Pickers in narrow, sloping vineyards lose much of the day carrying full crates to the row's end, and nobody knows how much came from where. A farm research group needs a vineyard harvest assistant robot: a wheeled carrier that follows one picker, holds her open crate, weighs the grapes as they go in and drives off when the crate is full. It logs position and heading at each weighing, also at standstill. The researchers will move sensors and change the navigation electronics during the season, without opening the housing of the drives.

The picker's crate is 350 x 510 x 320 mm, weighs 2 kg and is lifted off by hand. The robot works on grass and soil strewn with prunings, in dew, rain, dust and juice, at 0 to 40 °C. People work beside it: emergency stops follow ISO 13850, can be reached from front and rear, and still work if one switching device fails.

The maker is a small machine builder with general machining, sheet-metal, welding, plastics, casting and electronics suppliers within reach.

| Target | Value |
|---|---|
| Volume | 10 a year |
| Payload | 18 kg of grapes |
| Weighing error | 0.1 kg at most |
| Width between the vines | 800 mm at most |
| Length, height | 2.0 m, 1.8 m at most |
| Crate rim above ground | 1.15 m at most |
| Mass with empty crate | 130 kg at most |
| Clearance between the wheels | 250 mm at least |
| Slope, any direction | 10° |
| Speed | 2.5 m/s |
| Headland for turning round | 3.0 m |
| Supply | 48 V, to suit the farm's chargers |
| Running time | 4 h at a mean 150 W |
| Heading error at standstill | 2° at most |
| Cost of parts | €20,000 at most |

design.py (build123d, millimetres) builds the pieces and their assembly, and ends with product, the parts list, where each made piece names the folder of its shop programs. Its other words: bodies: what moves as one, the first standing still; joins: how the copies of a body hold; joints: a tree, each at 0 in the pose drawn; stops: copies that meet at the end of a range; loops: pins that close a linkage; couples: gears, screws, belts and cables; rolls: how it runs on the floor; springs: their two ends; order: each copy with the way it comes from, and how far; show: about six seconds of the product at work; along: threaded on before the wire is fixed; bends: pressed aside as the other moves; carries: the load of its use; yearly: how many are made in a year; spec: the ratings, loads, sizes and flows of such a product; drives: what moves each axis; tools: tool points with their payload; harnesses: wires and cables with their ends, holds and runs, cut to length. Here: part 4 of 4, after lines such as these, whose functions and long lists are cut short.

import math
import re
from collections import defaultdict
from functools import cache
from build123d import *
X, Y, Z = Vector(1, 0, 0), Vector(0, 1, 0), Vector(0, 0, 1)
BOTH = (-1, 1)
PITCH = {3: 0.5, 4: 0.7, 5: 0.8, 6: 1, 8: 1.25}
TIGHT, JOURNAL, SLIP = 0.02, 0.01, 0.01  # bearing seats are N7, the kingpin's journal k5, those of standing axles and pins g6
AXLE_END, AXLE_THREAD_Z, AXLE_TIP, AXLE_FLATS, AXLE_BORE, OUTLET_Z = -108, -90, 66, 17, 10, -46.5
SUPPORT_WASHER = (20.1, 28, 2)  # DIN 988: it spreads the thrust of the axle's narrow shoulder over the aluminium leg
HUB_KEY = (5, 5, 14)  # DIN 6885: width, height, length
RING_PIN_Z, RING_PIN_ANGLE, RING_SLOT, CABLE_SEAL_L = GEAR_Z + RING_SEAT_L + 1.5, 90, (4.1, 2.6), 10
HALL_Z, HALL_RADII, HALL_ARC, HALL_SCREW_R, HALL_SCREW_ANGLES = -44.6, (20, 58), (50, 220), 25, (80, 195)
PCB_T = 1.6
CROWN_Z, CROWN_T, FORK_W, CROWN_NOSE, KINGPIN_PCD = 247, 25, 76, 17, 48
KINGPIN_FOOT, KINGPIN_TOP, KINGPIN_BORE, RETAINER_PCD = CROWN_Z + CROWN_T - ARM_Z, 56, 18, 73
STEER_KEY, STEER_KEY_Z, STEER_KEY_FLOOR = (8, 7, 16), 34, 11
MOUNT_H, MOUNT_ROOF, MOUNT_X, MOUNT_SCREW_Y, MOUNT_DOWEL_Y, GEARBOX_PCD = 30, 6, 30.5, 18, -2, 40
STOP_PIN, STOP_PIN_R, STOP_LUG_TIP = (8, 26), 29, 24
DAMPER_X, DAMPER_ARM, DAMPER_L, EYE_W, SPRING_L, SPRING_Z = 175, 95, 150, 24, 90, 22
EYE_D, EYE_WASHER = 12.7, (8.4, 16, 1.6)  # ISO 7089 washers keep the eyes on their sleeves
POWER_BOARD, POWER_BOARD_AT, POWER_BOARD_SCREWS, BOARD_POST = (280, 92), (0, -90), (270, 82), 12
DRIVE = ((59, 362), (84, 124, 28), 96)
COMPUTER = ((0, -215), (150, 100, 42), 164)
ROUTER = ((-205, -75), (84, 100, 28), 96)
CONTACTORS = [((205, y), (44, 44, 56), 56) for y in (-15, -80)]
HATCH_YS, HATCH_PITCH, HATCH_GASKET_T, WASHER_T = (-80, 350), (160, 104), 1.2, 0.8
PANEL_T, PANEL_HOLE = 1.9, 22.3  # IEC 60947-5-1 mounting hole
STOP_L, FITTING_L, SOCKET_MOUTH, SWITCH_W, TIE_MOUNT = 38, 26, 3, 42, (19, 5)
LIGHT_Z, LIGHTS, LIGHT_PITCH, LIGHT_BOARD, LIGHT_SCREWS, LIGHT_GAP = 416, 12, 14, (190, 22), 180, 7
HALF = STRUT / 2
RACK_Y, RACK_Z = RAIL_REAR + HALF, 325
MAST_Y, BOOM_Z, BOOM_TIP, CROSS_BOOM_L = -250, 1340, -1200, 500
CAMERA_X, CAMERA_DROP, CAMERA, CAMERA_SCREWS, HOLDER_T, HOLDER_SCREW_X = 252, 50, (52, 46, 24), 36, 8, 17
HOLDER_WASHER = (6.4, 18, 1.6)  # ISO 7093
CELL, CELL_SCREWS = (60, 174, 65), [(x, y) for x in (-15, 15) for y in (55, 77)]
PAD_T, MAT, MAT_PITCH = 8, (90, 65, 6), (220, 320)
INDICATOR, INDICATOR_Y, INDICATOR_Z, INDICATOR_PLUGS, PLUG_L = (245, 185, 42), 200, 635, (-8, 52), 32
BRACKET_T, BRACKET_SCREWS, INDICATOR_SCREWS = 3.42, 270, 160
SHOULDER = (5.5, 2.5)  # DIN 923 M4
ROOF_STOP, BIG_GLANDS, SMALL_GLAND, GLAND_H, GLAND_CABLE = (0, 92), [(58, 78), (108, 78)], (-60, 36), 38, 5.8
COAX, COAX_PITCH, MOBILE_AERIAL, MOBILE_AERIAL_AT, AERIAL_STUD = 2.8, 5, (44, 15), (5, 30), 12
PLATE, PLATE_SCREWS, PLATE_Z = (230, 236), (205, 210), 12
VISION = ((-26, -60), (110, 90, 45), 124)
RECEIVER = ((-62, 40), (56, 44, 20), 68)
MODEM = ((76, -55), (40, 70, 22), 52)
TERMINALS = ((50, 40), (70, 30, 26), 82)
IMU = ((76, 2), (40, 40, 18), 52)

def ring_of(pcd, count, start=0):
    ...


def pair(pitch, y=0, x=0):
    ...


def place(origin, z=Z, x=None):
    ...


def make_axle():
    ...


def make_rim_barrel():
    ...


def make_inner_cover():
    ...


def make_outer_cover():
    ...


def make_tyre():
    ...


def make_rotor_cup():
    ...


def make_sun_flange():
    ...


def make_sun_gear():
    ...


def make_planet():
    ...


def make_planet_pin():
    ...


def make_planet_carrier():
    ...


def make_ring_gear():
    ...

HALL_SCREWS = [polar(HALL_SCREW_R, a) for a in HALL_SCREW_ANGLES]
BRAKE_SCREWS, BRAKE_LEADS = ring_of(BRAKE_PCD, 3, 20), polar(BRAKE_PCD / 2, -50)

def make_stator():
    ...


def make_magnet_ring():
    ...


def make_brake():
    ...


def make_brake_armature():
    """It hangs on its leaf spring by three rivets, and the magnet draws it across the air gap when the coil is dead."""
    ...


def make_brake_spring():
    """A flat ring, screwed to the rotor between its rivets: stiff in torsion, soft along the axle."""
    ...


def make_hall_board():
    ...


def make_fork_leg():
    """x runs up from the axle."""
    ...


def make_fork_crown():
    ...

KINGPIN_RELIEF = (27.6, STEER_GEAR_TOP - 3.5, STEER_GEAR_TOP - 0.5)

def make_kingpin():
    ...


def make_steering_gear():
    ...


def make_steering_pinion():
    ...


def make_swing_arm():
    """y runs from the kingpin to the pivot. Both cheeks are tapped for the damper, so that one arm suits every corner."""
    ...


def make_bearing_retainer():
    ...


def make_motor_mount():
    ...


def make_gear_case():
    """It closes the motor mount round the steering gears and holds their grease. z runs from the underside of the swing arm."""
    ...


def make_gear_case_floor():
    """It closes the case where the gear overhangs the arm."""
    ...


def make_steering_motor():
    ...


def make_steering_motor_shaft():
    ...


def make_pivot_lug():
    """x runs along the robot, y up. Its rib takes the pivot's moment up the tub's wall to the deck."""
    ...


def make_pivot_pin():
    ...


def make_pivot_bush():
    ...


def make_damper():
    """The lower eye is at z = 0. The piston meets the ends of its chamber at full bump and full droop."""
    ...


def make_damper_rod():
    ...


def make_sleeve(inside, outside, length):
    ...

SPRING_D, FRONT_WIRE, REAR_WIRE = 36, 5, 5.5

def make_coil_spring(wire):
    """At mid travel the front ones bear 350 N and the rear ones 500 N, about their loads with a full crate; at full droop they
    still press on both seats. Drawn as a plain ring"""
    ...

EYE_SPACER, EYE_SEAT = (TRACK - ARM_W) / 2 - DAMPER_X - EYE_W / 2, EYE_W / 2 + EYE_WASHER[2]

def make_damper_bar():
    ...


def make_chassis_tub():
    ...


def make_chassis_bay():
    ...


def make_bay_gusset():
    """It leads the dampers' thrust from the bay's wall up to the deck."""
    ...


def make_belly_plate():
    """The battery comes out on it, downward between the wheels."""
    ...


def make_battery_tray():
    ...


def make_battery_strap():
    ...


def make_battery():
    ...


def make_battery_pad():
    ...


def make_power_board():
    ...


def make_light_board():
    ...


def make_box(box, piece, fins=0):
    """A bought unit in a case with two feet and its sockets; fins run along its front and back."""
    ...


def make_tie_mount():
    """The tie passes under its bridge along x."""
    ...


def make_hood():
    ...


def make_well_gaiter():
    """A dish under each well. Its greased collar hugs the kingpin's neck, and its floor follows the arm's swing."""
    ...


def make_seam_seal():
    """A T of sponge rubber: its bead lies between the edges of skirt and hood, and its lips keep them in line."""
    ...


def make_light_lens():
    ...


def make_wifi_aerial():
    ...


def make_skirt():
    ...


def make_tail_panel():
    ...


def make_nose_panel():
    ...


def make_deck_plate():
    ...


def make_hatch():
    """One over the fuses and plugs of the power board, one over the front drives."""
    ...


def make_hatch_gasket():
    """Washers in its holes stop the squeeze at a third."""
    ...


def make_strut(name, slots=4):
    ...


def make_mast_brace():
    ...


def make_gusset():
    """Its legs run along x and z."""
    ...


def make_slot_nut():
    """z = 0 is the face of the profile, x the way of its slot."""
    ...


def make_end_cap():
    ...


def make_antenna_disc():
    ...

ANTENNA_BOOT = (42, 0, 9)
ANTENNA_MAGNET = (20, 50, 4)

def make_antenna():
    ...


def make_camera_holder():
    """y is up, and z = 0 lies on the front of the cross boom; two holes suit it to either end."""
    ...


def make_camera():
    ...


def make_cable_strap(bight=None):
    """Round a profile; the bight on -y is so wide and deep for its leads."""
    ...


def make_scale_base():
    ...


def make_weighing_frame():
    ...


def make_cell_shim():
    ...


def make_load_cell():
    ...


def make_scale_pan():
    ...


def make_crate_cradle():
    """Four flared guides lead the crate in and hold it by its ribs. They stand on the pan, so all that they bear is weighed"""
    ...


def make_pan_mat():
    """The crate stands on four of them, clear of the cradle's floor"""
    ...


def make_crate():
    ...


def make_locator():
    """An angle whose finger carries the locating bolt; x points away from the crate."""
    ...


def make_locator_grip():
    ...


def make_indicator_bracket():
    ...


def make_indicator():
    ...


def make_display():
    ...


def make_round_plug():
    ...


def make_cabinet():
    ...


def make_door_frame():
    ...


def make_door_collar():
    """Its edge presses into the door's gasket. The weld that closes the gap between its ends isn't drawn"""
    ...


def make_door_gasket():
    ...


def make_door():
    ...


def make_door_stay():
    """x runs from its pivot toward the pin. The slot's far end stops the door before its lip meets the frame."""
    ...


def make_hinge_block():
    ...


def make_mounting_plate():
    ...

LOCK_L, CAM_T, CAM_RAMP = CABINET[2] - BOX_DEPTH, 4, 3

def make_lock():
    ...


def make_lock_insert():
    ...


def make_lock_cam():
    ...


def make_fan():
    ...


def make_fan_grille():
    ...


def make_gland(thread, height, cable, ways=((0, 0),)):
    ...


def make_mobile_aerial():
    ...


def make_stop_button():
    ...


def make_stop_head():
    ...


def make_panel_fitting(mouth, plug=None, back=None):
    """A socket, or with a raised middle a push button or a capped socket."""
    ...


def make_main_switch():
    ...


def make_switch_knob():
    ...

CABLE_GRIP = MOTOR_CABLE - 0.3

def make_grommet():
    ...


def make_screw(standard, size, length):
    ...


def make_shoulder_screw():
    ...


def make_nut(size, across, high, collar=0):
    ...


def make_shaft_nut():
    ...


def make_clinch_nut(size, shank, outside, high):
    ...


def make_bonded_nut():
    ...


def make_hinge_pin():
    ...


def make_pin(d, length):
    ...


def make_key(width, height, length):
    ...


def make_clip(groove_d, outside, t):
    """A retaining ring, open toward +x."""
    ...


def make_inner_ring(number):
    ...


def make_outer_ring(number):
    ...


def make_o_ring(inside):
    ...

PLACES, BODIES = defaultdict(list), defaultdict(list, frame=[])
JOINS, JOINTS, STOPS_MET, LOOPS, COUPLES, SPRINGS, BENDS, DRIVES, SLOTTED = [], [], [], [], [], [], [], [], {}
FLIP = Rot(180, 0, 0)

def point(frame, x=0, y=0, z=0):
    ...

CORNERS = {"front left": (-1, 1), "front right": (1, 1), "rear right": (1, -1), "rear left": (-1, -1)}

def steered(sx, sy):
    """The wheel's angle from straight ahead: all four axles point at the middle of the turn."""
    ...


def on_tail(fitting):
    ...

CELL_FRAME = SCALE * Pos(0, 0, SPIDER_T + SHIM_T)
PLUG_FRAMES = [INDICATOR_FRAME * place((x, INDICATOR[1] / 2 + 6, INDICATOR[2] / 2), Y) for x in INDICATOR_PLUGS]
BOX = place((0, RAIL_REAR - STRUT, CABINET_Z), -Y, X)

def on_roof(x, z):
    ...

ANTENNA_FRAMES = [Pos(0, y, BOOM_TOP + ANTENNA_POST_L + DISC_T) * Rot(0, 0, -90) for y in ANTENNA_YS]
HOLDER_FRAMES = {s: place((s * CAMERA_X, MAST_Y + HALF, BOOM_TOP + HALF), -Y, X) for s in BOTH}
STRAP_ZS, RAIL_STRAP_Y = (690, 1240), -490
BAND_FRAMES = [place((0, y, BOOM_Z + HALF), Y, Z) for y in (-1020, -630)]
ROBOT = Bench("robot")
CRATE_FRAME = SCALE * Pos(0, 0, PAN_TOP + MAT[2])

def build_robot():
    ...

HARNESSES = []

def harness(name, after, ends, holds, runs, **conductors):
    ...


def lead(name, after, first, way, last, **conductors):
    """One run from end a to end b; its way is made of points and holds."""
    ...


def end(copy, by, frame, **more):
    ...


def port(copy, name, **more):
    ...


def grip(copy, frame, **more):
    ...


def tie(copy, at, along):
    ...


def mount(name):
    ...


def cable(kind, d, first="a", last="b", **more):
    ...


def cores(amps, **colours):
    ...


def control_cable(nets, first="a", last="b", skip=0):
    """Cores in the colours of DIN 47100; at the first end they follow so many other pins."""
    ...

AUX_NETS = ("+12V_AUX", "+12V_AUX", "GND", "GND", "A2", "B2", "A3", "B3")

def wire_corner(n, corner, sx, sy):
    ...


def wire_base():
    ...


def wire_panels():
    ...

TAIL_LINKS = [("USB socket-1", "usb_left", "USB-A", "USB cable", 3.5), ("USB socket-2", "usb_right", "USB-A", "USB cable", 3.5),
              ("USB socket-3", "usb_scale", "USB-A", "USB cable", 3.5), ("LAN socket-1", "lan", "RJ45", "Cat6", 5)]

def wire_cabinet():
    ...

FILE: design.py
def wire_outside():
    inside, ready = lambda *p: point(BOX, *p), "Cable strap-2"
    panel = {fitting: end(copy, plug, on_tail(fitting) * Pos(0, 0, SOCKET_MOUTH), keyed="labelled") for copy, fitting, plug, _, _ in TAIL_LINKS}
    gland = lambda copy, spot: grip(copy, on_roof(*spot) * Pos(0, 0, GLAND_H - 6) * FLIP)
    lead("cabinet network", ready, panel["lan"], [(70, -470, 640), (95, -590, 730), (106, -660, 738), gland("Gland M32-2", BIG_GLANDS[1]), inside(106, 115, 80),
                                                  inside(70, 45, 130), inside(25, -20, 132)], port("Vision computer-1", "lan", fitted_in_place=True),
         cables=cable("white Cat6", GLAND_CABLE))
    lead("cabinet supply", ready, end("Aux socket-1", "M12 8", on_tail("aux") * Pos(0, 0, SOCKET_MOUTH)),
         [(30, -490, 580), (50, -580, 700), (57, -655, 730), gland("Gland M32-1", BIG_GLANDS[0]), inside(58, 125, 76)],
         port("Terminal block-1", "supply", fitted_in_place=True), cables=control_cable(AUX_NETS))

    cameras = {side: end(f"Camera-{n}", "lead", HOLDER_FRAMES[s] * Pos(0, -CAMERA_DROP, CAMERA[2])) for n, (s, side) in enumerate(zip(BOTH, ("left", "right")), 1)}
    straps = {name: grip(f"Cable strap-{n}", Pos(0, MAST_Y - HALF - 3, z) * FLIP) for n, (name, z) in enumerate(zip(("low", "high"), STRAP_ZS), 1)}
    harness("camera leads", ready, {**cameras, "usb left": panel["usb_left"], "usb right": panel["usb_right"]}, straps,
            [["left", (-215, -295, 1320), (-110, -290, 1290), (-25, -275, 1295), "high"], ["right", (215, -300, 1350), (100, -320, 1385), (30, -290, 1305), "high"],
             ["high", (12, -300, 1000), "low"],
             ["low", (-12, -300, 625), (-35, -400, 612), (-40, -425, 580), "usb left"], ["low", (6, -305, 635), (10, -405, 622), (10, -428, 585), "usb right"]],
            cables=cable("USB cable", 3.5, "left", "usb left", amps=0.2) + cable("USB cable", 3.5, "right", "usb right", amps=0.2))

    antennas = {name: end(f"Antenna-{n}", "lead", frame * place(ANTENNA_BOOT, X, Y)) for n, (name, frame) in enumerate(zip(("inner", "outer"), ANTENNA_FRAMES), 1)}
    band = lambda n: grip(f"Boom band-{n}", BAND_FRAMES[n - 1] * Pos(0, -HALF - COAX / 2 - 0.2))
    boom = {"tip": tie("Long boom-1", (-HALF, BOOM_TIP + 40, BOOM_Z + HALF), Y), "outer band": band(1), "inner band": band(2)}
    post = {f"post {k}": tie("Rear post-1", (0, RACK_Y - HALF, z), -Z) for k, z in enumerate((1250, 1030, 810), 1)}
    harness("antenna leads", ready, {**antennas, **{f"{name} plug": port("Satellite receiver-1", name, fitted_in_place=True) for name in antennas}},
            {**boom, **post, **{f"{name} seal": gland("Gland M20-1", spot) for name, spot in zip(("outer", "inner"), pair(COAX_PITCH, SMALL_GLAND[1], SMALL_GLAND[0]))}},
            [["outer", (-5, -1195, 1580), (-15, -1185, 1470), (-24, -1200, 1380), *boom, (-26, -590, 1325), "post 1"],
             ["inner", (-8, -630, 1570), (-32, -615, 1400), (-22, -605, 1305), *post],
             ["post 3", (-38, -615, 750), "inner seal", "inner plug"], ["post 3", (-45, -612, 750), "outer seal", "outer plug"]],
            cables=cable("coax", COAX, "inner", "inner plug") + cable("coax", COAX, "outer", "outer plug"))

    plugs = [end("Indicator-1", "M12 4", frame * Pos(0, 0, PLUG_L), drawn=f"Round plug-{n}", keyed="coded") for n, frame in enumerate(PLUG_FRAMES, 1)]
    lead("load cell lead", ready, plugs[0], [(-295, 180, 815), (-250, 60, 790), (-228, -5, 690), (-222, -25, 590), mount("cell"), (-45, -25, 585), (-5, 15, 596)],
         end("Load cell-1", "lead", CELL_FRAME * place((0, -CELL[1] / 2, 12), -Y, X)),
         cables=cable("4x0.14 screened cable", 4, cores=cores(0.02, **{"EXC+": "red", "EXC-": "black", "SIG+": "green", "SIG-": "white"})))
    lead("indicator link", ready, plugs[1], [(-298, 125, 800), (-255, 30, 765), (-236, -25, 670), (-228, -110, 595), mount("indicator"), (-165, -330, 570),
                                             (-125, -400, 600), (-95, -425, 580)], panel["usb_scale"], cables=cable("USB cable", 3.5, amps=0.3))


def wire_robot():
    for n, (corner, side) in enumerate(CORNERS.items(), 1):
        wire_corner(n, corner, *side)
    for wire in (wire_base, wire_panels, wire_cabinet, wire_outside):
        wire()


# ---------------------------------------------------------------- bill of materials
def made(folder, material, finish, **more):
    return {"folder": folder, "material": material, "finish": finish, **more}


def bought(name, finish, material, grams, **more):
    return {"bought": name, "finish": finish, "material": material, "grams": grams, **more}


def female(d, z0, z1, at=((0, 0),), pitch=None):
    return [{"male": False, "d": d, "pitch": pitch or PITCH[d], "from": [x, y, z0], "to": [x, y, z1]} for x, y in at]


def male(d, z0, z1, pitch=None):
    return [{**thread, "male": True} for thread in female(d, z0, z1, pitch=pitch)]


HUB_MOTOR = "frameless outer-rotor brushless motor 48 V 500 W, 3.4 N m"
BRAKE = "permanent-magnet power-off brake 48 V 4.5 N m, armature on a leaf spring"
GEARMOTOR = "brushless servo gear motor 48 V 100 W, planetary gearbox 30:1, batteryless multi-turn absolute encoder"
DAMPER = "coil-over shock absorber 150 mm with rubber end buffers; spring 35 N/mm, free length 100"
REAR_DAMPER = "coil-over shock absorber 150 mm with rubber end buffers; spring 50 N/mm, free length 100"
STOP_BUTTON = "emergency stop switch 22 mm, 40 mm head, latching, two positive-opening contacts 24 V 3 A"
MAIN_SWITCH = "rotary battery isolator switch 60 V 100 A"
WEIGHT_INDICATOR = "weight indicator with display, USB 5 V"
ANTENNA = "GNSS antenna with magnet base and lead"
QUARTER_TURN = "quarter-turn lock, double bit"
PANEL_THREAD = male(22, -14, 0, 1.5)
PLUG_THREADS = [{"male": False, "d": 12, "pitch": 1, "from": [x, INDICATOR[1] / 2 + 6, INDICATOR[2] / 2], "to": [x, INDICATOR[1] / 2, INDICATOR[2] / 2]}
                for x in INDICATOR_PLUGS]

PIECES = {
    "Axle": made("axle", "alloy steel 42CrMo4", "blackened steel", threads=male(20, AXLE_END, AXLE_THREAD_Z, 1.5)),
    "Rim barrel": made("rim_barrel", "aluminium 6061-T6", "aluminium"),
    "Inner cover": made("inner_cover", "aluminium 6061-T6", "aluminium"),
    "Outer cover": made("outer_cover", "aluminium 6061-T6", "#55524e paint"),
    "Rotor cup": made("rotor_cup", "aluminium 6061-T6", "aluminium"),
    "Sun flange": made("sun_flange", "alloy steel 42CrMo4", "steel"),
    "Sun gear": made("sun_gear", "alloy steel 42CrMo4", "steel"),
    "Planet": made("planet", "steel C45", "steel"),
    "Planet pin": made("planet_pin", "steel C45", "steel"),
    "Planet carrier": made("planet_carrier", "steel C45", "steel"),
    "Ring gear": made("ring_gear", "steel C45", "steel"),
    "Hall board": made("hall_board", "FR4", "green plastic"),
    "Fork leg": made("fork_leg", "aluminium 6061-T6", "#8e1420 paint"),
    "Fork crown": made("fork_crown", "aluminium 6061-T6", "#8e1420 paint"),
    "Kingpin": made("kingpin", "steel C45", "zinc steel", threads=male(30, KINGPIN_TOP, KINGPIN_RELIEF[2], 1.5) + female(6, KINGPIN_FOOT, KINGPIN_FOOT + 8, ring_of(KINGPIN_PCD, 4, 45))),
    "Steering gear": made("steering_gear", "steel C45", "blackened steel"),
    "Steering pinion": made("steering_pinion", "alloy steel 42CrMo4", "blackened steel"),
    "Swing arm": made("swing_arm", "aluminium 6061-T6", "black paint"),
    "Bearing retainer": made("bearing_retainer", "stainless steel 304", "stainless steel"),
    "Motor mount": made("motor_mount", "aluminium 6061-T6", "aluminium"),
    "Gear case": made("gear_case", "ASA", "black plastic"),
    "Gear case floor": made("gear_case_floor", "stainless steel 304", "stainless steel"),
    "Pivot lug": made("pivot_lug", "aluminium 5052-H32", "aluminium"),
    "Pivot pin": made("pivot_pin", "alloy steel 42CrMo4", "zinc steel"),  # quenched and tempered
    "Damper bar": made("damper_bar", "aluminium 6061-T6", "aluminium"),
    "Chassis tub": made("chassis_tub", "aluminium 5052-H32", "aluminium"),
    "Chassis bay": made("chassis_bay", "aluminium 5052-H32", "aluminium"),
    "Bay gusset": made("bay_gusset", "aluminium 5052-H32", "aluminium"),
    "Belly plate": made("belly_plate", "aluminium 5052-H32", "aluminium"),
    "Battery tray": made("battery_tray", "aluminium 5052-H32", "aluminium"),
    "Battery strap": made("battery_strap", "aluminium 5052-H32", "aluminium"),
    "Power board": made("power_board", "FR4", "green plastic"),
    "Light board": made("light_board", "FR4", "white plastic"),
    "Hood": made("hood", "ASA", "#2b2b2d plastic"),
    "Skirt": made("skirt", "ASA", "#2b2b2d plastic"),
    "Well gaiter": made("well_gaiter", "rubber CR", "black rubber"),
    "Light lens": made("light_lens", "acrylic", "clear"),
    "Tail panel": made("tail_panel", "aluminium 5052-H32", "#e4e4e4 paint"),
    "Nose panel": made("nose_panel", "aluminium 5052-H32", "#e4e4e4 paint"),
    "Deck plate": made("deck_plate", "aluminium 5052-H32", "aluminium"),
    "Hatch": made("hatch", "aluminium 5052-H32", "aluminium"),
    "Hatch gasket": made("hatch_gasket", "foam", "grey foam"),
    "Deck rail": made("deck_rail", "aluminium 6063-T6", "aluminium"),
    "Scale bearer": made("scale_bearer", "aluminium 6063-T6", "aluminium"),
    "Guard post": made("guard_post", "aluminium 6063-T6", "aluminium"),
    "Guard rail": made("guard_rail", "aluminium 6063-T6", "aluminium"),
    "Upper crossbar": made("upper_crossbar", "aluminium 6063-T6", "aluminium"),
    "Drop post": made("drop_post", "aluminium 6063-T6", "aluminium"),
    "Lower crossbar": made("lower_crossbar", "aluminium 6063-T6", "aluminium"),
    "Hanger": made("hanger", "aluminium 6063-T6", "aluminium"),
    "Front post": made("front_post", "aluminium 6063-T6", "aluminium"),
    "Rear post": made("rear_post", "aluminium 6063-T6", "aluminium"),
    "Long boom": made("long_boom", "aluminium 6063-T6", "aluminium"),
    "Cross boom": made("cross_boom", "aluminium 6063-T6", "aluminium"),
    "Mast brace": made("mast_brace", "aluminium 6063-T6", "aluminium"),
    "Antenna post": made("antenna_post", "aluminium 6063-T6", "#38383c paint"),
    "Antenna disc": made("antenna_disc", "mild steel S235", "#38383c paint"),
    "Camera holder": made("camera_holder", "ASA", "white plastic"),
    "Scale base": made("scale_base", "aluminium 6061-T6", "aluminium"),
    "Weighing frame": made("weighing_frame", "aluminium 6061-T6", "aluminium"),
    "Cell shim": made("cell_shim", "aluminium 6061-T6", "aluminium"),
    "Scale pan": made("scale_pan", "stainless steel 304", "stainless steel"),
    "Crate cradle": made("crate_cradle", "aluminium 5052-H32", "aluminium"),
    "Locator": made("locator", "stainless steel 304", "stainless steel"),
    "Indicator bracket": made("indicator_bracket", "aluminium 5052-H32", "aluminium"),
    "Cabinet": made("cabinet", "steel DC01", "#e9e8e8 paint"),
    "Door frame": made("door_frame", "steel DC01", "#e9e8e8 paint"),
    "Door collar": made("door_collar", "steel DC01", "#e9e8e8 paint"),
    "Door": made("door", "steel DC01", "#e9e8e8 paint"),
    "Door stay": made("door_stay", "stainless steel 304", "stainless steel"),
    "Hinge block": made("hinge_block", "mild steel S235", "#e9e8e8 paint"),
    "Door gasket": made("door_gasket", "foam", "grey foam"),
    "Mounting plate": made("mounting_plate", "aluminium 5052-H32", "aluminium"),
    "Tyre": bought("foam-filled lug tyre 235 x 132 for a 150 rim", "#35302c rubber", "rubber NR", 1500),
    "Stator": bought(HUB_MOTOR, "copper", "electrical steel M270-35A", 1050, threads=female(3, HALL_Z + PCB_T, -33, HALL_SCREWS)),
    "Magnet ring": bought(HUB_MOTOR, "steel", "steel", 360),
    "Brake": bought(BRAKE, "blackened steel", "steel", 200, threads=female(3, 0, 8, BRAKE_SCREWS)),
    "Brake armature": bought(BRAKE, "steel", "steel", 66),
    "Brake spring": bought(BRAKE, "blackened steel", "spring steel", 3, flexible=True),
    "Steering motor": bought(GEARMOTOR, "black paint", "aluminium", 1260, threads=female(4, 0, 10, ring_of(GEARBOX_PCD, 4, 45))),
    "Steering motor shaft": bought(GEARMOTOR, "steel", "steel", 40, threads=female(4, -27.7, -16)),
    "Damper": bought(DAMPER, "black paint", "aluminium", 130),
    "Damper rod": bought(DAMPER, "chrome", "steel", 70),
    "Coil spring": bought(DAMPER, "#8e1420 paint", "spring steel", 110),
    "Rear damper": bought(REAR_DAMPER, "black paint", "aluminium", 130),
    "Rear damper rod": bought(REAR_DAMPER, "chrome", "steel", 70),
    "Rear coil spring": bought(REAR_DAMPER, "#8e1420 paint", "spring steel", 135),
    "Eye sleeve": bought("hardened sleeve 8 x 12.7 x 24", "steel", "bearing steel 100Cr6", 14),
    "Eye spacer": bought("spacer 8.4 x 22 x 10", "stainless steel", "stainless steel 304", 26),
    "Pivot bush": bought("flanged bronze bush 12 x 14 x 15", "bronze", "phosphor bronze", 7),
    "Lip seal": bought("rotary shaft seal 25 x 35 x 4", "black rubber", "rubber NBR", 4),
    "Cable seal": bought("single-cable sealing plug for a 10 bore", "black rubber", "rubber EPDM", 1),
    "O-ring 125": {"bought": "ORING 125x2"},
    "O-ring 128": {"bought": "ORING 128x2"},
    "Bearing 608 inner ring": {"bought": "BEARING 608"},
    "Bearing 608 outer ring": {"bought": "BEARING 608"},
    "Bearing 6005 inner ring": {"bought": "BEARING 6005"},
    "Bearing 6005 outer ring": {"bought": "BEARING 6005"},
    "Bearing 6202 inner ring": {"bought": "BEARING 6202"},
    "Bearing 6202 outer ring": {"bought": "BEARING 6202"},
    "Bearing 6903 inner ring": {"bought": "BEARING 6903"},
    "Bearing 6903 outer ring": {"bought": "BEARING 6903"},
    "Bearing 3206 inner ring": bought("double-row angular contact ball bearing 3206-2RS", "steel", "bearing steel 100Cr6", 110),
    "Bearing 3206 outer ring": bought("double-row angular contact ball bearing 3206-2RS", "steel", "bearing steel 100Cr6", 180),
    "Circlip 17": bought("circlip DIN 471 17 x 1", "blackened steel", "spring steel", 1, flexible=True),
    "E-clip 6": {"bought": "DIN6799 6"},
    "E-clip 9": {"bought": "DIN6799 9"},
    "Key 5x5x14": bought("parallel key DIN 6885 A 5x5x14", "steel", "steel C45", 3),
    "Key 8x7x16": bought("parallel key DIN 6885 A 8x7x16", "steel", "steel C45", 6),
    "Shaft nut": bought("shaft nut KMK 6 with locking insert, M30x1.5", "steel", "steel", 55, threads=female(30, 0, 9, pitch=1.5)),
    "Axle nut": {"bought": "ISO4035 M20x1.5"},
    "Washer M20": {"bought": "ISO7089 M20"},
    "Support washer": bought("hardened support washer DIN 988 S 20 x 28 x 2", "zinc steel", "steel", 5),
    "Battery": bought("LiFePO4 battery pack 48 V 15 Ah with 60 A BMS protection (100 A for 10 s), thermistor and SB50 socket", "#23324a plastic", "ABS", 7200),
    "Battery pad": bought("self-adhesive rubber strip 3 thick", "black rubber", "rubber EPDM", 20),
    "Servo drive": bought("two-channel brushless servo drive 48 V 2 x 20 A with CAN, enable input and brake output", "#303338 paint", "aluminium", 330),
    "Computer": bought("fanless Linux computer 12 V 15 W with CAN", "#4a4d52 paint", "aluminium", 750),
    "Router": bought("wireless router 12 V 5 W", "grey plastic", "ABS", 200),
    "Inertial sensor": bought("inertial measurement unit, USB 5 V", "orange paint", "aluminium", 40),
    "Contactor": bought("DC contactor 60 V 100 A with mirror contact, coil 12 V 2 W", "black plastic", "PA6", 190),
    "Vision computer": bought("vision computer 12 V 15 W", "black paint", "aluminium", 500),
    "Satellite receiver": bought("two-antenna RTK GNSS receiver, USB 5 V", "blue paint", "aluminium", 80),
    "Modem": bought("4G modem, USB 5 V", "black plastic", "ABS", 60),
    "Terminal block": bought("fused distribution block with pluggable terminals 24 V 6 A", "grey plastic", "PA6", 60),
    "Stop button": bought(STOP_BUTTON, "#f2cf1d plastic", "PA6", 50, threads=PANEL_THREAD),
    "Stop head": bought(STOP_BUTTON, "#d8281e plastic", "PA6", 15),
    "Reset button": bought("push button switch 22 mm IP65 24 V 2 A", "blue plastic", "PA6", 20, threads=PANEL_THREAD),
    "Charge socket": bought("panel charge socket 60 V 10 A IP67 with cap", "black plastic", "PA6", 20, threads=PANEL_THREAD),
    "Aux socket": bought("panel socket M12 8-pin 30 V 2 A IP67", "black plastic", "PA6", 20, threads=PANEL_THREAD),
    "LAN socket": bought("panel coupler RJ45 IP67", "black plastic", "PA6", 20, threads=PANEL_THREAD),
    "USB socket": bought("panel coupler USB-A IP67", "black plastic", "PA6", 20, threads=PANEL_THREAD),
    "Main switch": bought(MAIN_SWITCH, "black plastic", "PA6", 90, threads=male(22, 8, -PANEL_T, 1.5)),
    "Switch knob": bought(MAIN_SWITCH, "black plastic", "PA6", 15),
    "Panel nut M22": bought("panel lock nut M22x1.5", "black plastic", "PA6", 3, threads=female(22, 0, 5, pitch=1.5)),
    "Grommet": bought("split rubber cable grommet for a 14 hole", "black rubber", "rubber EPDM", 2),
    "Seam seal": bought("closed-cell EPDM sponge seal, T section 18 high, cut to length", "black foam", "foam", 90),
    "Wi-Fi aerial": bought("self-adhesive Wi-Fi antenna with lead and SMA plug", "black plastic", "ABS", 15),
    "Mobile aerial": bought("stud-mounted 4G antenna IP67 with sealing pad, lead and SMA plug", "#e4e2e2 plastic", "ASA", 45, threads=male(12, -AERIAL_STUD, 0, 1)),
    "Aerial nut": bought("thin nut M12x1", "zinc steel", "steel", 4, threads=female(12, 0, 4, pitch=1)),
    "Tie mount": bought("self-adhesive cable tie mount 19 x 19", "black plastic", "PA6", 0.8),
    "Gusset": bought("die-cast corner bracket 28 x 28, slot 8", "aluminium", "aluminium A380", 20),
    "Black gusset": bought("die-cast corner bracket 28 x 28, slot 8, black", "black paint", "aluminium A380", 20),
    "Slot nut": bought("T-slot nut M6, slot 8", "zinc steel", "steel", 9, threads=female(6, -0.6, -8)),
    "End cap": bought("profile end cap 30 x 30", "#2c2c2c plastic", "PA6", 4),
    "Antenna": bought(ANTENNA, "#3c3c42 plastic", "ASA", 90),
    "Antenna magnet": bought(ANTENNA, "black plastic", "ferrite magnet", 32),
    "Camera": bought("tracking camera IP65, USB 5 V 1 W", "white plastic", "ASA", 70, threads=female(4, 0, 8, pair(CAMERA_SCREWS))),
    "Cable strap": bought("hook-and-loop cable strap 20 wide", "black fabric", "fabric", 3),
    "Boom band": bought("hook-and-loop cable strap 20 wide, silver", "#c4c6c8 fabric", "fabric", 3),
    "Rail strap": bought("hook-and-loop strap 20 wide", "black fabric", "fabric", 3),
    "Load cell": bought("single-point load cell 60 kg, IP65", "aluminium", "aluminium", 1200, threads=female(6, CELL[2], CELL[2] - 16, CELL_SCREWS) + female(6, 0, 16, [(x, -y) for x, y in CELL_SCREWS])),
    "Pan pad": bought("rubber spacer 25 x 6.4 x 8", "black rubber", "rubber EPDM", 4),
    "Pan mat": bought("self-adhesive anti-slip rubber pad 90 x 65 x 6", "black rubber", "rubber EPDM", 40),
    "Indicator": bought(WEIGHT_INDICATOR, "#232326 plastic", "ABS", 950, threads=female(6, 0, 11, pair(INDICATOR_SCREWS)) + PLUG_THREADS),
    "Display": bought(WEIGHT_INDICATOR, "#8a948a plastic", "acrylic", 30),
    "Round plug": bought("round metal plug M12", "chrome", "brass C360", 20, threads=male(12, -5, 0, 1)),
    "Crate": bought("vented harvest crate 510 x 350 x 320", "#1450d2 plastic", "HDPE", 2000, prop=True),
    "Locator grip": bought("vinyl grip for a flat lever", "#e02a2a plastic", "PVC", 4),
    "Lock": bought(QUARTER_TURN, "black plastic", "PA6-GF30", 15, threads=PANEL_THREAD),
    "Lock insert": bought(QUARTER_TURN, "black paint", "zinc", 20, threads=female(6, -LOCK_L - 2, 12 - LOCK_L)),
    "Lock cam": bought("cam for a quarter-turn lock, 8 square", "zinc steel", "steel", 19),
    "Fan": bought("fan 92 x 25 12 V 2 W", "black plastic", "PBT-GF30", 90),
    "Fan grille": bought("filter grille for a 92 fan", "#1c1c1c plastic", "ABS", 35),
    "Gland M32": bought("cable gland M32x1.5 with reducing seal", "#e4e2e2 plastic", "PA6", 30, threads=male(32, -10, 0, 1.5)),
    "Gland M20": bought("cable gland M20x1.5 IP68 with a two-hole seal for 2.5 to 3 cables", "#2c2c2c plastic", "PA6", 14, threads=male(20, -10, 0, 1.5)),
    "Gland nut M32": bought("gland lock nut M32x1.5", "#e4e2e2 plastic", "PA6", 5, threads=female(32, 0, 6, pitch=1.5)),
    "Gland nut M20": bought("gland lock nut M20x1.5", "black plastic", "PA6", 2, threads=female(20, 0, 5, pitch=1.5)),
    "Spacer 3x7": bought("nylon spacer 3.2 x 6 x 7", "white plastic", "PA6", 0.1),
    "Bonded nut": bought("nut M4 on a bonding plate 15 x 15", "stainless steel", "stainless steel 304", 3, threads=female(4, 0, 4.4)),
    "Lock washer M6": bought("spring lock washer DIN 7980 6", "zinc steel", "spring steel", 0.6),
    "Hinge pin": bought("half-length grooved pin ISO 8741 3 x 10", "stainless steel", "stainless steel 303", 0.6),
    "Shoulder screw": bought("shoulder screw DIN 923 M4, shoulder 2.5 long", "zinc steel", "steel", 2, threads=male(4, -SHOULDER[1], -SHOULDER[1] - 5)),
    "Washer M4": {"bought": "ISO7089 M4"},
    "Washer M8": {"bought": "ISO7089 M8"},
    "Large washer M4": bought("large washer 4.3 x 15 x 1", "stainless steel", "stainless steel 304", 1.3),
    "Large washer M6": bought("large washer 6.4 x 18 x 1.6", "stainless steel", "stainless steel 304", 2.8),
    "Clinch nut M6": {"bought": "CLINCH M6"},
    "Clinch nut M4": {"bought": "CLINCH M4"},
    "Standoff M3x12": {"bought": "STANDOFF M3x12"},
    "Stud M4x15": {"bought": "STUD M4x15"},
    "Standoff M4x12": {"bought": "STANDOFF M4x12"},
    "Stud M6x30": {"bought": "STUD M6x30"},
    "Dowel 5x20": {"bought": "ISO2338 5x20"},
    "Dowel 4x12": {"bought": "ISO2338 4x12"},
    "Stop pin": bought("hardened dowel pin ISO 8734 8 x 26", "steel", "bearing steel 100Cr6", 10),
    "Overload stop": {"bought": "ISO4017 M8x100"},
    "Locating bolt": {"bought": "ISO4017 M6x80"},
    "Nut M6": {"bought": "ISO4032 M6"},
    "Nut M8": {"bought": "ISO4032 M8"},
    "Lock nut M3": {"bought": "ISO10511 M3"},
    "Lock nut M4": {"bought": "ISO10511 M4"},
    "Lock nut M6": {"bought": "ISO7040 M6"},
    "Cap screw M3x10": {"bought": "ISO4762 M3x10"},
    "Cap screw M4x14": {"bought": "ISO4762 M4x14"},
    "Cap screw M6x18": {"bought": "ISO4762 M6x18"},
    "Cap screw M6x20": {"bought": "ISO4762 M6x20"},
    "Cap screw M6x25": {"bought": "ISO4762 M6x25"},
    "Cap screw M6x30": {"bought": "ISO4762 M6x30"},
    "Cap screw M6x35": {"bought": "ISO4762 M6x35"},
    "Cap screw M6x40": {"bought": "ISO4762 M6x40"},
    "Cap screw M8x35": {"bought": "ISO4762 M8x35"},
    "Cap screw M8x40": {"bought": "ISO4762 M8x40"},
    "Cap screw M8x50": {"bought": "ISO4762 M8x50"},
    "Cap screw M8x70": {"bought": "ISO4762 M8x70"},
    "Button screw M3x8": {"bought": "ISO7380 M3x8"},
    "Button screw M3x20": {"bought": "ISO7380 M3x20"},
    "Button screw M4x8": {"bought": "ISO7380 M4x8"},
    "Button screw M4x10": {"bought": "ISO7380 M4x10"},
    "Button screw M4x12": {"bought": "ISO7380 M4x12"},
    "Button screw M4x35": {"bought": "ISO7380 M4x35"},
    "Button screw M5x16": {"bought": "ISO7380 M5x16"},
    "Button screw M6x10": {"bought": "ISO7380 M6x10"},
    "Button screw M6x12": {"bought": "ISO7380 M6x12"},
    "Button screw M6x16": {"bought": "ISO7380 M6x16"},
    "Button screw M8x20": {"bought": "ISO7380 M8x20"},
    "Countersunk screw M8x25": {"bought": "ISO10642 M8x25"},
}


def copies(piece, shape):
    return [where * shape for where in PLACES[piece]]


def steer_all(front, rear):
    return {f"{corner} steering": (front if sy > 0 else rear) - steered(sx, sy) for corner, (sx, sy) in CORNERS.items()}


build_robot()
wire_robot()

if __name__ == "__main__":
    assembly = Compound(children=[
        *copies("Axle", make_axle()),  # Axle
        *copies("Rim barrel", make_rim_barrel()),  # Rim barrel
        *copies("Inner cover", make_inner_cover()),  # Inner cover
        *copies("Outer cover", make_outer_cover()),  # Outer cover
        *copies("Rotor cup", make_rotor_cup()),  # Rotor cup
        *copies("Sun flange", make_sun_flange()),  # Sun flange
        *copies("Sun gear", make_sun_gear()),  # Sun gear
        *copies("Planet", make_planet()),  # Planet
        *copies("Planet pin", make_planet_pin()),  # Planet pin
        *copies("Planet carrier", make_planet_carrier()),  # Planet carrier
        *copies("Ring gear", make_ring_gear()),  # Ring gear
        *copies("Hall board", make_hall_board()),  # Hall board
        *copies("Fork leg", make_fork_leg()),  # Fork leg
        *copies("Fork crown", make_fork_crown()),  # Fork crown
        *copies("Kingpin", make_kingpin()),  # Kingpin
        *copies("Steering gear", make_steering_gear()),  # Steering gear
        *copies("Steering pinion", make_steering_pinion()),  # Steering pinion
        *copies("Swing arm", make_swing_arm()),  # Swing arm
        *copies("Bearing retainer", make_bearing_retainer()),  # Bearing retainer
        *copies("Motor mount", make_motor_mount()),  # Motor mount
        *copies("Gear case", make_gear_case()),  # Gear case
        *copies("Gear case floor", make_gear_case_floor()),  # Gear case floor
        *copies("Pivot lug", make_pivot_lug()),  # Pivot lug
        *copies("Pivot pin", make_pivot_pin()),  # Pivot pin
        *copies("Damper bar", make_damper_bar()),  # Damper bar
        *copies("Chassis tub", make_chassis_tub()),  # Chassis tub
        *copies("Chassis bay", make_chassis_bay()),  # Chassis bay
        *copies("Bay gusset", make_bay_gusset()),  # Bay gusset
        *copies("Belly plate", make_belly_plate()),  # Belly plate
        *copies("Battery tray", make_battery_tray()),  # Battery tray
        *copies("Battery strap", make_battery_strap()),  # Battery strap
        *copies("Power board", make_power_board()),  # Power board
        *copies("Light board", make_light_board()),  # Light board
        *copies("Hood", make_hood()),  # Hood
        *copies("Skirt", make_skirt()),  # Skirt
        *copies("Well gaiter", make_well_gaiter()),  # Well gaiter
        *copies("Light lens", make_light_lens()),  # Light lens
        *copies("Tail panel", make_tail_panel()),  # Tail panel
        *copies("Nose panel", make_nose_panel()),  # Nose panel
        *copies("Deck plate", make_deck_plate()),  # Deck plate
        *copies("Hatch", make_hatch()),  # Hatch
        *copies("Hatch gasket", make_hatch_gasket()),  # Hatch gasket
        *copies("Deck rail", make_strut("Deck rail")),  # Deck rail
        *copies("Scale bearer", make_strut("Scale bearer")),  # Scale bearer
        *copies("Guard post", make_strut("Guard post")),  # Guard post
        *copies("Guard rail", make_strut("Guard rail")),  # Guard rail
        *copies("Upper crossbar", make_strut("Upper crossbar")),  # Upper crossbar
        *copies("Drop post", make_strut("Drop post")),  # Drop post
        *copies("Lower crossbar", make_strut("Lower crossbar")),  # Lower crossbar
        *copies("Hanger", make_strut("Hanger")),  # Hanger
        *copies("Front post", make_strut("Front post")),  # Front post
        *copies("Rear post", make_strut("Rear post")),  # Rear post
        *copies("Long boom", make_strut("Long boom")),  # Long boom
        *copies("Cross boom", make_strut("Cross boom")),  # Cross boom
        *copies("Mast brace", make_mast_brace()),  # Mast brace
        *copies("Antenna post", make_strut("Antenna post", slots=1)),  # Antenna post
        *copies("Antenna disc", make_antenna_disc()),  # Antenna disc
        *copies("Camera holder", make_camera_holder()),  # Camera holder
        *copies("Scale base", make_scale_base()),  # Scale base
        *copies("Weighing frame", make_weighing_frame()),  # Weighing frame
        *copies("Cell shim", make_cell_shim()),  # Cell shim
        *copies("Scale pan", make_scale_pan()),  # Scale pan
        *copies("Crate cradle", make_crate_cradle()),  # Crate cradle
        *copies("Locator", make_locator()),  # Locator
        *copies("Indicator bracket", make_indicator_bracket()),  # Indicator bracket
        *copies("Cabinet", make_cabinet()),  # Cabinet
        *copies("Door frame", make_door_frame()),  # Door frame
        *copies("Door collar", make_door_collar()),  # Door collar
        *copies("Door", make_door()),  # Door
        *copies("Door stay", make_door_stay()),  # Door stay
        *copies("Hinge block", make_hinge_block()),  # Hinge block
        *copies("Door gasket", make_door_gasket()),  # Door gasket
        *copies("Mounting plate", make_mounting_plate()),  # Mounting plate
        *copies("Tyre", make_tyre()),  # Tyre
        *copies("Stator", make_stator()),  # Stator
        *copies("Magnet ring", make_magnet_ring()),  # Magnet ring
        *copies("Brake", make_brake()),  # Brake
        *copies("Brake armature", make_brake_armature()),  # Brake armature
        *copies("Brake spring", make_brake_spring()),  # Brake spring
        *copies("Steering motor", make_steering_motor()),  # Steering motor
        *copies("Steering motor shaft", make_steering_motor_shaft()),  # Steering motor shaft
        *copies("Damper", make_damper()),  # Damper
        *copies("Damper rod", make_damper_rod()),  # Damper rod
        *copies("Coil spring", make_coil_spring(FRONT_WIRE)),  # Coil spring
        *copies("Rear damper", make_damper()),  # Rear damper
        *copies("Rear damper rod", make_damper_rod()),  # Rear damper rod
        *copies("Rear coil spring", make_coil_spring(REAR_WIRE)),  # Rear coil spring
        *copies("Eye sleeve", make_sleeve(8.1, EYE_D, EYE_W)),  # Eye sleeve
        *copies("Eye spacer", make_sleeve(8.4, 22, EYE_SPACER)),  # Eye spacer
        *copies("Pivot bush", make_pivot_bush()),  # Pivot bush
        *copies("Lip seal", make_sleeve(25, 35.3, 4)),  # Lip seal
        *copies("Cable seal", make_sleeve(CABLE_GRIP, AXLE_BORE + 1, CABLE_SEAL_L)),  # Cable seal
        *copies("O-ring 125", make_o_ring(125)),  # O-ring 125
        *copies("O-ring 128", make_o_ring(128)),  # O-ring 128
        *copies("Bearing 608 inner ring", make_inner_ring("608")),  # Bearing 608 inner ring
        *copies("Bearing 608 outer ring", make_outer_ring("608")),  # Bearing 608 outer ring
        *copies("Bearing 6005 inner ring", make_inner_ring("6005")),  # Bearing 6005 inner ring
        *copies("Bearing 6005 outer ring", make_outer_ring("6005")),  # Bearing 6005 outer ring
        *copies("Bearing 6202 inner ring", make_inner_ring("6202")),  # Bearing 6202 inner ring
        *copies("Bearing 6202 outer ring", make_outer_ring("6202")),  # Bearing 6202 outer ring
        *copies("Bearing 6903 inner ring", make_inner_ring("6903")),  # Bearing 6903 inner ring
        *copies("Bearing 6903 outer ring", make_outer_ring("6903")),  # Bearing 6903 outer ring
        *copies("Bearing 3206 inner ring", make_inner_ring("3206")),  # Bearing 3206 inner ring
        *copies("Bearing 3206 outer ring", make_outer_ring("3206")),  # Bearing 3206 outer ring
        *copies("Circlip 17", make_clip(16.2, 21, 1)),  # Circlip 17
        *copies("E-clip 6", make_clip(6, 12, 0.7)),  # E-clip 6
        *copies("E-clip 9", make_clip(9, 18.5, 1.1)),  # E-clip 9
        *copies("Key 5x5x14", make_key(*HUB_KEY)),  # Key 5x5x14
        *copies("Key 8x7x16", make_key(*STEER_KEY)),  # Key 8x7x16
        *copies("Shaft nut", make_shaft_nut()),  # Shaft nut
        *copies("Axle nut", make_nut(20, 30, 10)),  # Axle nut
        *copies("Washer M20", make_sleeve(21, 37, 3)),  # Washer M20
        *copies("Support washer", make_sleeve(*SUPPORT_WASHER)),  # Support washer
        *copies("Battery", make_battery()),  # Battery
        *copies("Battery pad", make_battery_pad()),  # Battery pad
        *copies("Servo drive", make_box(DRIVE, "Servo drive", 8)),  # Servo drive
        *copies("Computer", make_box(COMPUTER, "Computer", 14)),  # Computer
        *copies("Router", make_box(ROUTER, "Router")),  # Router
        *copies("Inertial sensor", make_box(IMU, "Inertial sensor")),  # Inertial sensor
        *copies("Contactor", make_box(CONTACTORS[0], "Contactor")),  # Contactor
        *copies("Vision computer", make_box(VISION, "Vision computer", 10)),  # Vision computer
        *copies("Satellite receiver", make_box(RECEIVER, "Satellite receiver")),  # Satellite receiver
        *copies("Modem", make_box(MODEM, "Modem")),  # Modem
        *copies("Terminal block", make_box(TERMINALS, "Terminal block")),  # Terminal block
        *copies("Stop button", make_stop_button()),  # Stop button
        *copies("Stop head", make_stop_head()),  # Stop head
        *copies("Reset button", make_panel_fitting(7)),  # Reset button
        *copies("Charge socket", make_panel_fitting(9)),  # Charge socket
        *copies("Aux socket", make_panel_fitting(SOCKET_MOUTH, "M12 8", "Micro-Fit 2x4")),  # Aux socket
        *copies("LAN socket", make_panel_fitting(SOCKET_MOUTH, "RJ45", "RJ45")),  # LAN socket
        *copies("USB socket", make_panel_fitting(SOCKET_MOUTH, "USB-A", "USB-A")),  # USB socket
        *copies("Main switch", make_main_switch()),  # Main switch
        *copies("Switch knob", make_switch_knob()),  # Switch knob
        *copies("Panel nut M22", make_nut(22, 27, 5)),  # Panel nut M22
        *copies("Grommet", make_grommet()),  # Grommet
        *copies("Seam seal", make_seam_seal()),  # Seam seal
        *copies("Wi-Fi aerial", make_wifi_aerial()),  # Wi-Fi aerial
        *copies("Mobile aerial", make_mobile_aerial()),  # Mobile aerial
        *copies("Aerial nut", make_nut(12, 17, 4)),  # Aerial nut
        *copies("Tie mount", make_tie_mount()),  # Tie mount
        *copies("Gusset", make_gusset()),  # Gusset
        *copies("Black gusset", make_gusset()),  # Black gusset
        *copies("Slot nut", make_slot_nut()),  # Slot nut
        *copies("End cap", make_end_cap()),  # End cap
        *copies("Antenna", make_antenna()),  # Antenna
        *copies("Antenna magnet", make_sleeve(*ANTENNA_MAGNET)),  # Antenna magnet
        *copies("Camera", make_camera()),  # Camera
        *copies("Cable strap", make_cable_strap((7, 6.1))),  # Cable strap
        *copies("Boom band", make_cable_strap((COAX + 0.2, COAX + 0.3))),  # Boom band
        *copies("Rail strap", make_cable_strap()),  # Rail strap
        *copies("Load cell", make_load_cell()),  # Load cell
        *copies("Pan pad", make_sleeve(6.4, 25, PAD_T)),  # Pan pad
        *copies("Pan mat", make_pan_mat()),  # Pan mat
        *copies("Indicator", make_indicator()),  # Indicator
        *copies("Display", make_display()),  # Display

        *copies("Round plug", make_round_plug()),  # Round plug
        *copies("Crate", make_crate()),  # Crate
        *copies("Locator grip", make_locator_grip()),  # Locator grip
        *copies("Lock", make_lock()),  # Lock
        *copies("Lock insert", make_lock_insert()),  # Lock insert
        *copies("Lock cam", make_lock_cam()),  # Lock cam
        *copies("Fan", make_fan()),  # Fan
        *copies("Fan grille", make_fan_grille()),  # Fan grille
        *copies("Gland M32", make_gland(32, GLAND_H, GLAND_CABLE)),  # Gland M32
        *copies("Gland M20", make_gland(20, GLAND_H, COAX, pair(COAX_PITCH))),  # Gland M20
        *copies("Gland nut M32", make_nut(32, 40, 6)),  # Gland nut M32
        *copies("Gland nut M20", make_nut(20, 26, 5)),  # Gland nut M20
        *copies("Spacer 3x7", make_sleeve(3.2, 6, LIGHT_GAP)),  # Spacer 3x7
        *copies("Bonded nut", make_bonded_nut()),  # Bonded nut
        *copies("Lock washer M6", make_sleeve(6.1, 9.9, 1.6)),  # Lock washer M6
        *copies("Hinge pin", make_hinge_pin()),  # Hinge pin
        *copies("Shoulder screw", make_shoulder_screw()),  # Shoulder screw
        *copies("Washer M4", make_sleeve(4.3, 9, WASHER_T)),  # Washer M4
        *copies("Washer M8", make_sleeve(*EYE_WASHER)),  # Washer M8
        *copies("Large washer M4", make_sleeve(4.3, 15, 1)),  # Large washer M4
        *copies("Large washer M6", make_sleeve(*HOLDER_WASHER)),  # Large washer M6
        *copies("Clinch nut M6", make_clinch_nut(6, 8.7, 11, 4)),  # Clinch nut M6
        *copies("Clinch nut M4", make_clinch_nut(4, 5.4, 7.9, 2)),  # Clinch nut M4
        *copies("Standoff M3x12", make_sleeve(3, 4.2, BOARD_POST)),  # Standoff M3x12
        *copies("Stud M4x15", make_pin(4, 15)),  # Stud M4x15
        *copies("Standoff M4x12", make_sleeve(4, 7.1, PLATE_Z)),  # Standoff M4x12
        *copies("Stud M6x30", make_pin(6, 30)),  # Stud M6x30
        *copies("Dowel 5x20", make_pin(5, 20)),  # Dowel 5x20
        *copies("Dowel 4x12", make_pin(4, 12)),  # Dowel 4x12
        *copies("Stop pin", make_pin(STOP_PIN[0] + JOURNAL, STOP_PIN[1])),  # Stop pin
        *copies("Overload stop", make_screw("ISO4017", 8, 100)),  # Overload stop
        *copies("Locating bolt", make_screw("ISO4017", 6, 80)),  # Locating bolt
        *copies("Nut M6", make_nut(6, 10, 5.2)),  # Nut M6
        *copies("Nut M8", make_nut(8, 13, 6.8)),  # Nut M8
        *copies("Lock nut M3", make_nut(3, 5.5, 2.4, 4)),  # Lock nut M3
        *copies("Lock nut M4", make_nut(4, 7, 3.2, 5)),  # Lock nut M4
        *copies("Lock nut M6", make_nut(6, 10, 5.2, 7)),  # Lock nut M6
        *copies("Cap screw M3x10", make_screw("ISO4762", 3, 10)),  # Cap screw M3x10
        *copies("Cap screw M4x14", make_screw("ISO4762", 4, 14)),  # Cap screw M4x14
        *copies("Cap screw M6x18", make_screw("ISO4762", 6, 18)),  # Cap screw M6x18
        *copies("Cap screw M6x20", make_screw("ISO4762", 6, 20)),  # Cap screw M6x20
        *copies("Cap screw M6x25", make_screw("ISO4762", 6, 25)),  # Cap screw M6x25
        *copies("Cap screw M6x30", make_screw("ISO4762", 6, 30)),  # Cap screw M6x30
        *copies("Cap screw M6x35", make_screw("ISO4762", 6, 35)),  # Cap screw M6x35
        *copies("Cap screw M6x40", make_screw("ISO4762", 6, 40)),  # Cap screw M6x40
        *copies("Cap screw M8x35", make_screw("ISO4762", 8, 35)),  # Cap screw M8x35
        *copies("Cap screw M8x40", make_screw("ISO4762", 8, 40)),  # Cap screw M8x40
        *copies("Cap screw M8x50", make_screw("ISO4762", 8, 50)),  # Cap screw M8x50
        *copies("Cap screw M8x70", make_screw("ISO4762", 8, 70)),  # Cap screw M8x70
        *copies("Button screw M3x8", make_screw("ISO7380", 3, 8)),  # Button screw M3x8
        *copies("Button screw M3x20", make_screw("ISO7380", 3, 20)),  # Button screw M3x20
        *copies("Button screw M4x8", make_screw("ISO7380", 4, 8)),  # Button screw M4x8
        *copies("Button screw M4x10", make_screw("ISO7380", 4, 10)),  # Button screw M4x10
        *copies("Button screw M4x12", make_screw("ISO7380", 4, 12)),  # Button screw M4x12
        *copies("Button screw M4x35", make_screw("ISO7380", 4, 35)),  # Button screw M4x35
        *copies("Button screw M5x16", make_screw("ISO7380", 5, 16)),  # Button screw M5x16
        *copies("Button screw M6x10", make_screw("ISO7380", 6, 10)),  # Button screw M6x10
        *copies("Button screw M6x12", make_screw("ISO7380", 6, 12)),  # Button screw M6x12
        *copies("Button screw M6x16", make_screw("ISO7380", 6, 16)),  # Button screw M6x16
        *copies("Button screw M8x20", make_screw("ISO7380", 8, 20)),  # Button screw M8x20
        *copies("Countersunk screw M8x25", make_screw("ISO10642", 8, 25)),  # Countersunk screw M8x25
    ])

product = {
    "name": "Vineyard harvest assistant robot",
    "yearly": 10,
    "pieces": PIECES,
    "bodies": BODIES,
    "joins": JOINS,
    "joints": JOINTS,
    "stops": STOPS_MET,
    "loops": LOOPS,
    "couples": COUPLES,
    "springs": SPRINGS,
    "drives": DRIVES,
    "bends": BENDS,
    "rolls": {"along": [0, 1, 0], "wheels": [[f"{corner} wheel", f"Tyre-{n}"] for n, corner in enumerate(CORNERS, 1)]},
    "harnesses": HARNESSES,
    "order": ROBOT.steps,
    "tools": [{"on": "Scale pan-1", "at": point(CRATE_FRAME), "payload_kg": 18}],
    "carries": [{"on": ["Scale pan-1"], "newtons": 250}],
    "show": [{"move": steer_all(0, 0), "seconds": 0.5},
             {"move": {"roll": 500}, "seconds": 1.3},
             {"move": steer_all(35, -35), "seconds": 0.7},
             {"move": steer_all(-90, -90), "seconds": 0.8},
             {"move": steer_all(0, 0), "seconds": 0.7},
             {"move": {"roll": 1000}, "seconds": 1.3},
             {"move": {"crate": 150}, "seconds": 1}],
    # Mass: an estimate, 92 kg for base, frame, scale, cabinet and crate, and 12 kg for the four steering drives.
    "spec": {"size": [650, 1765, 1620], "grams": 104000, "volts": 48, "watts": 150, "run_hours": 4},
}
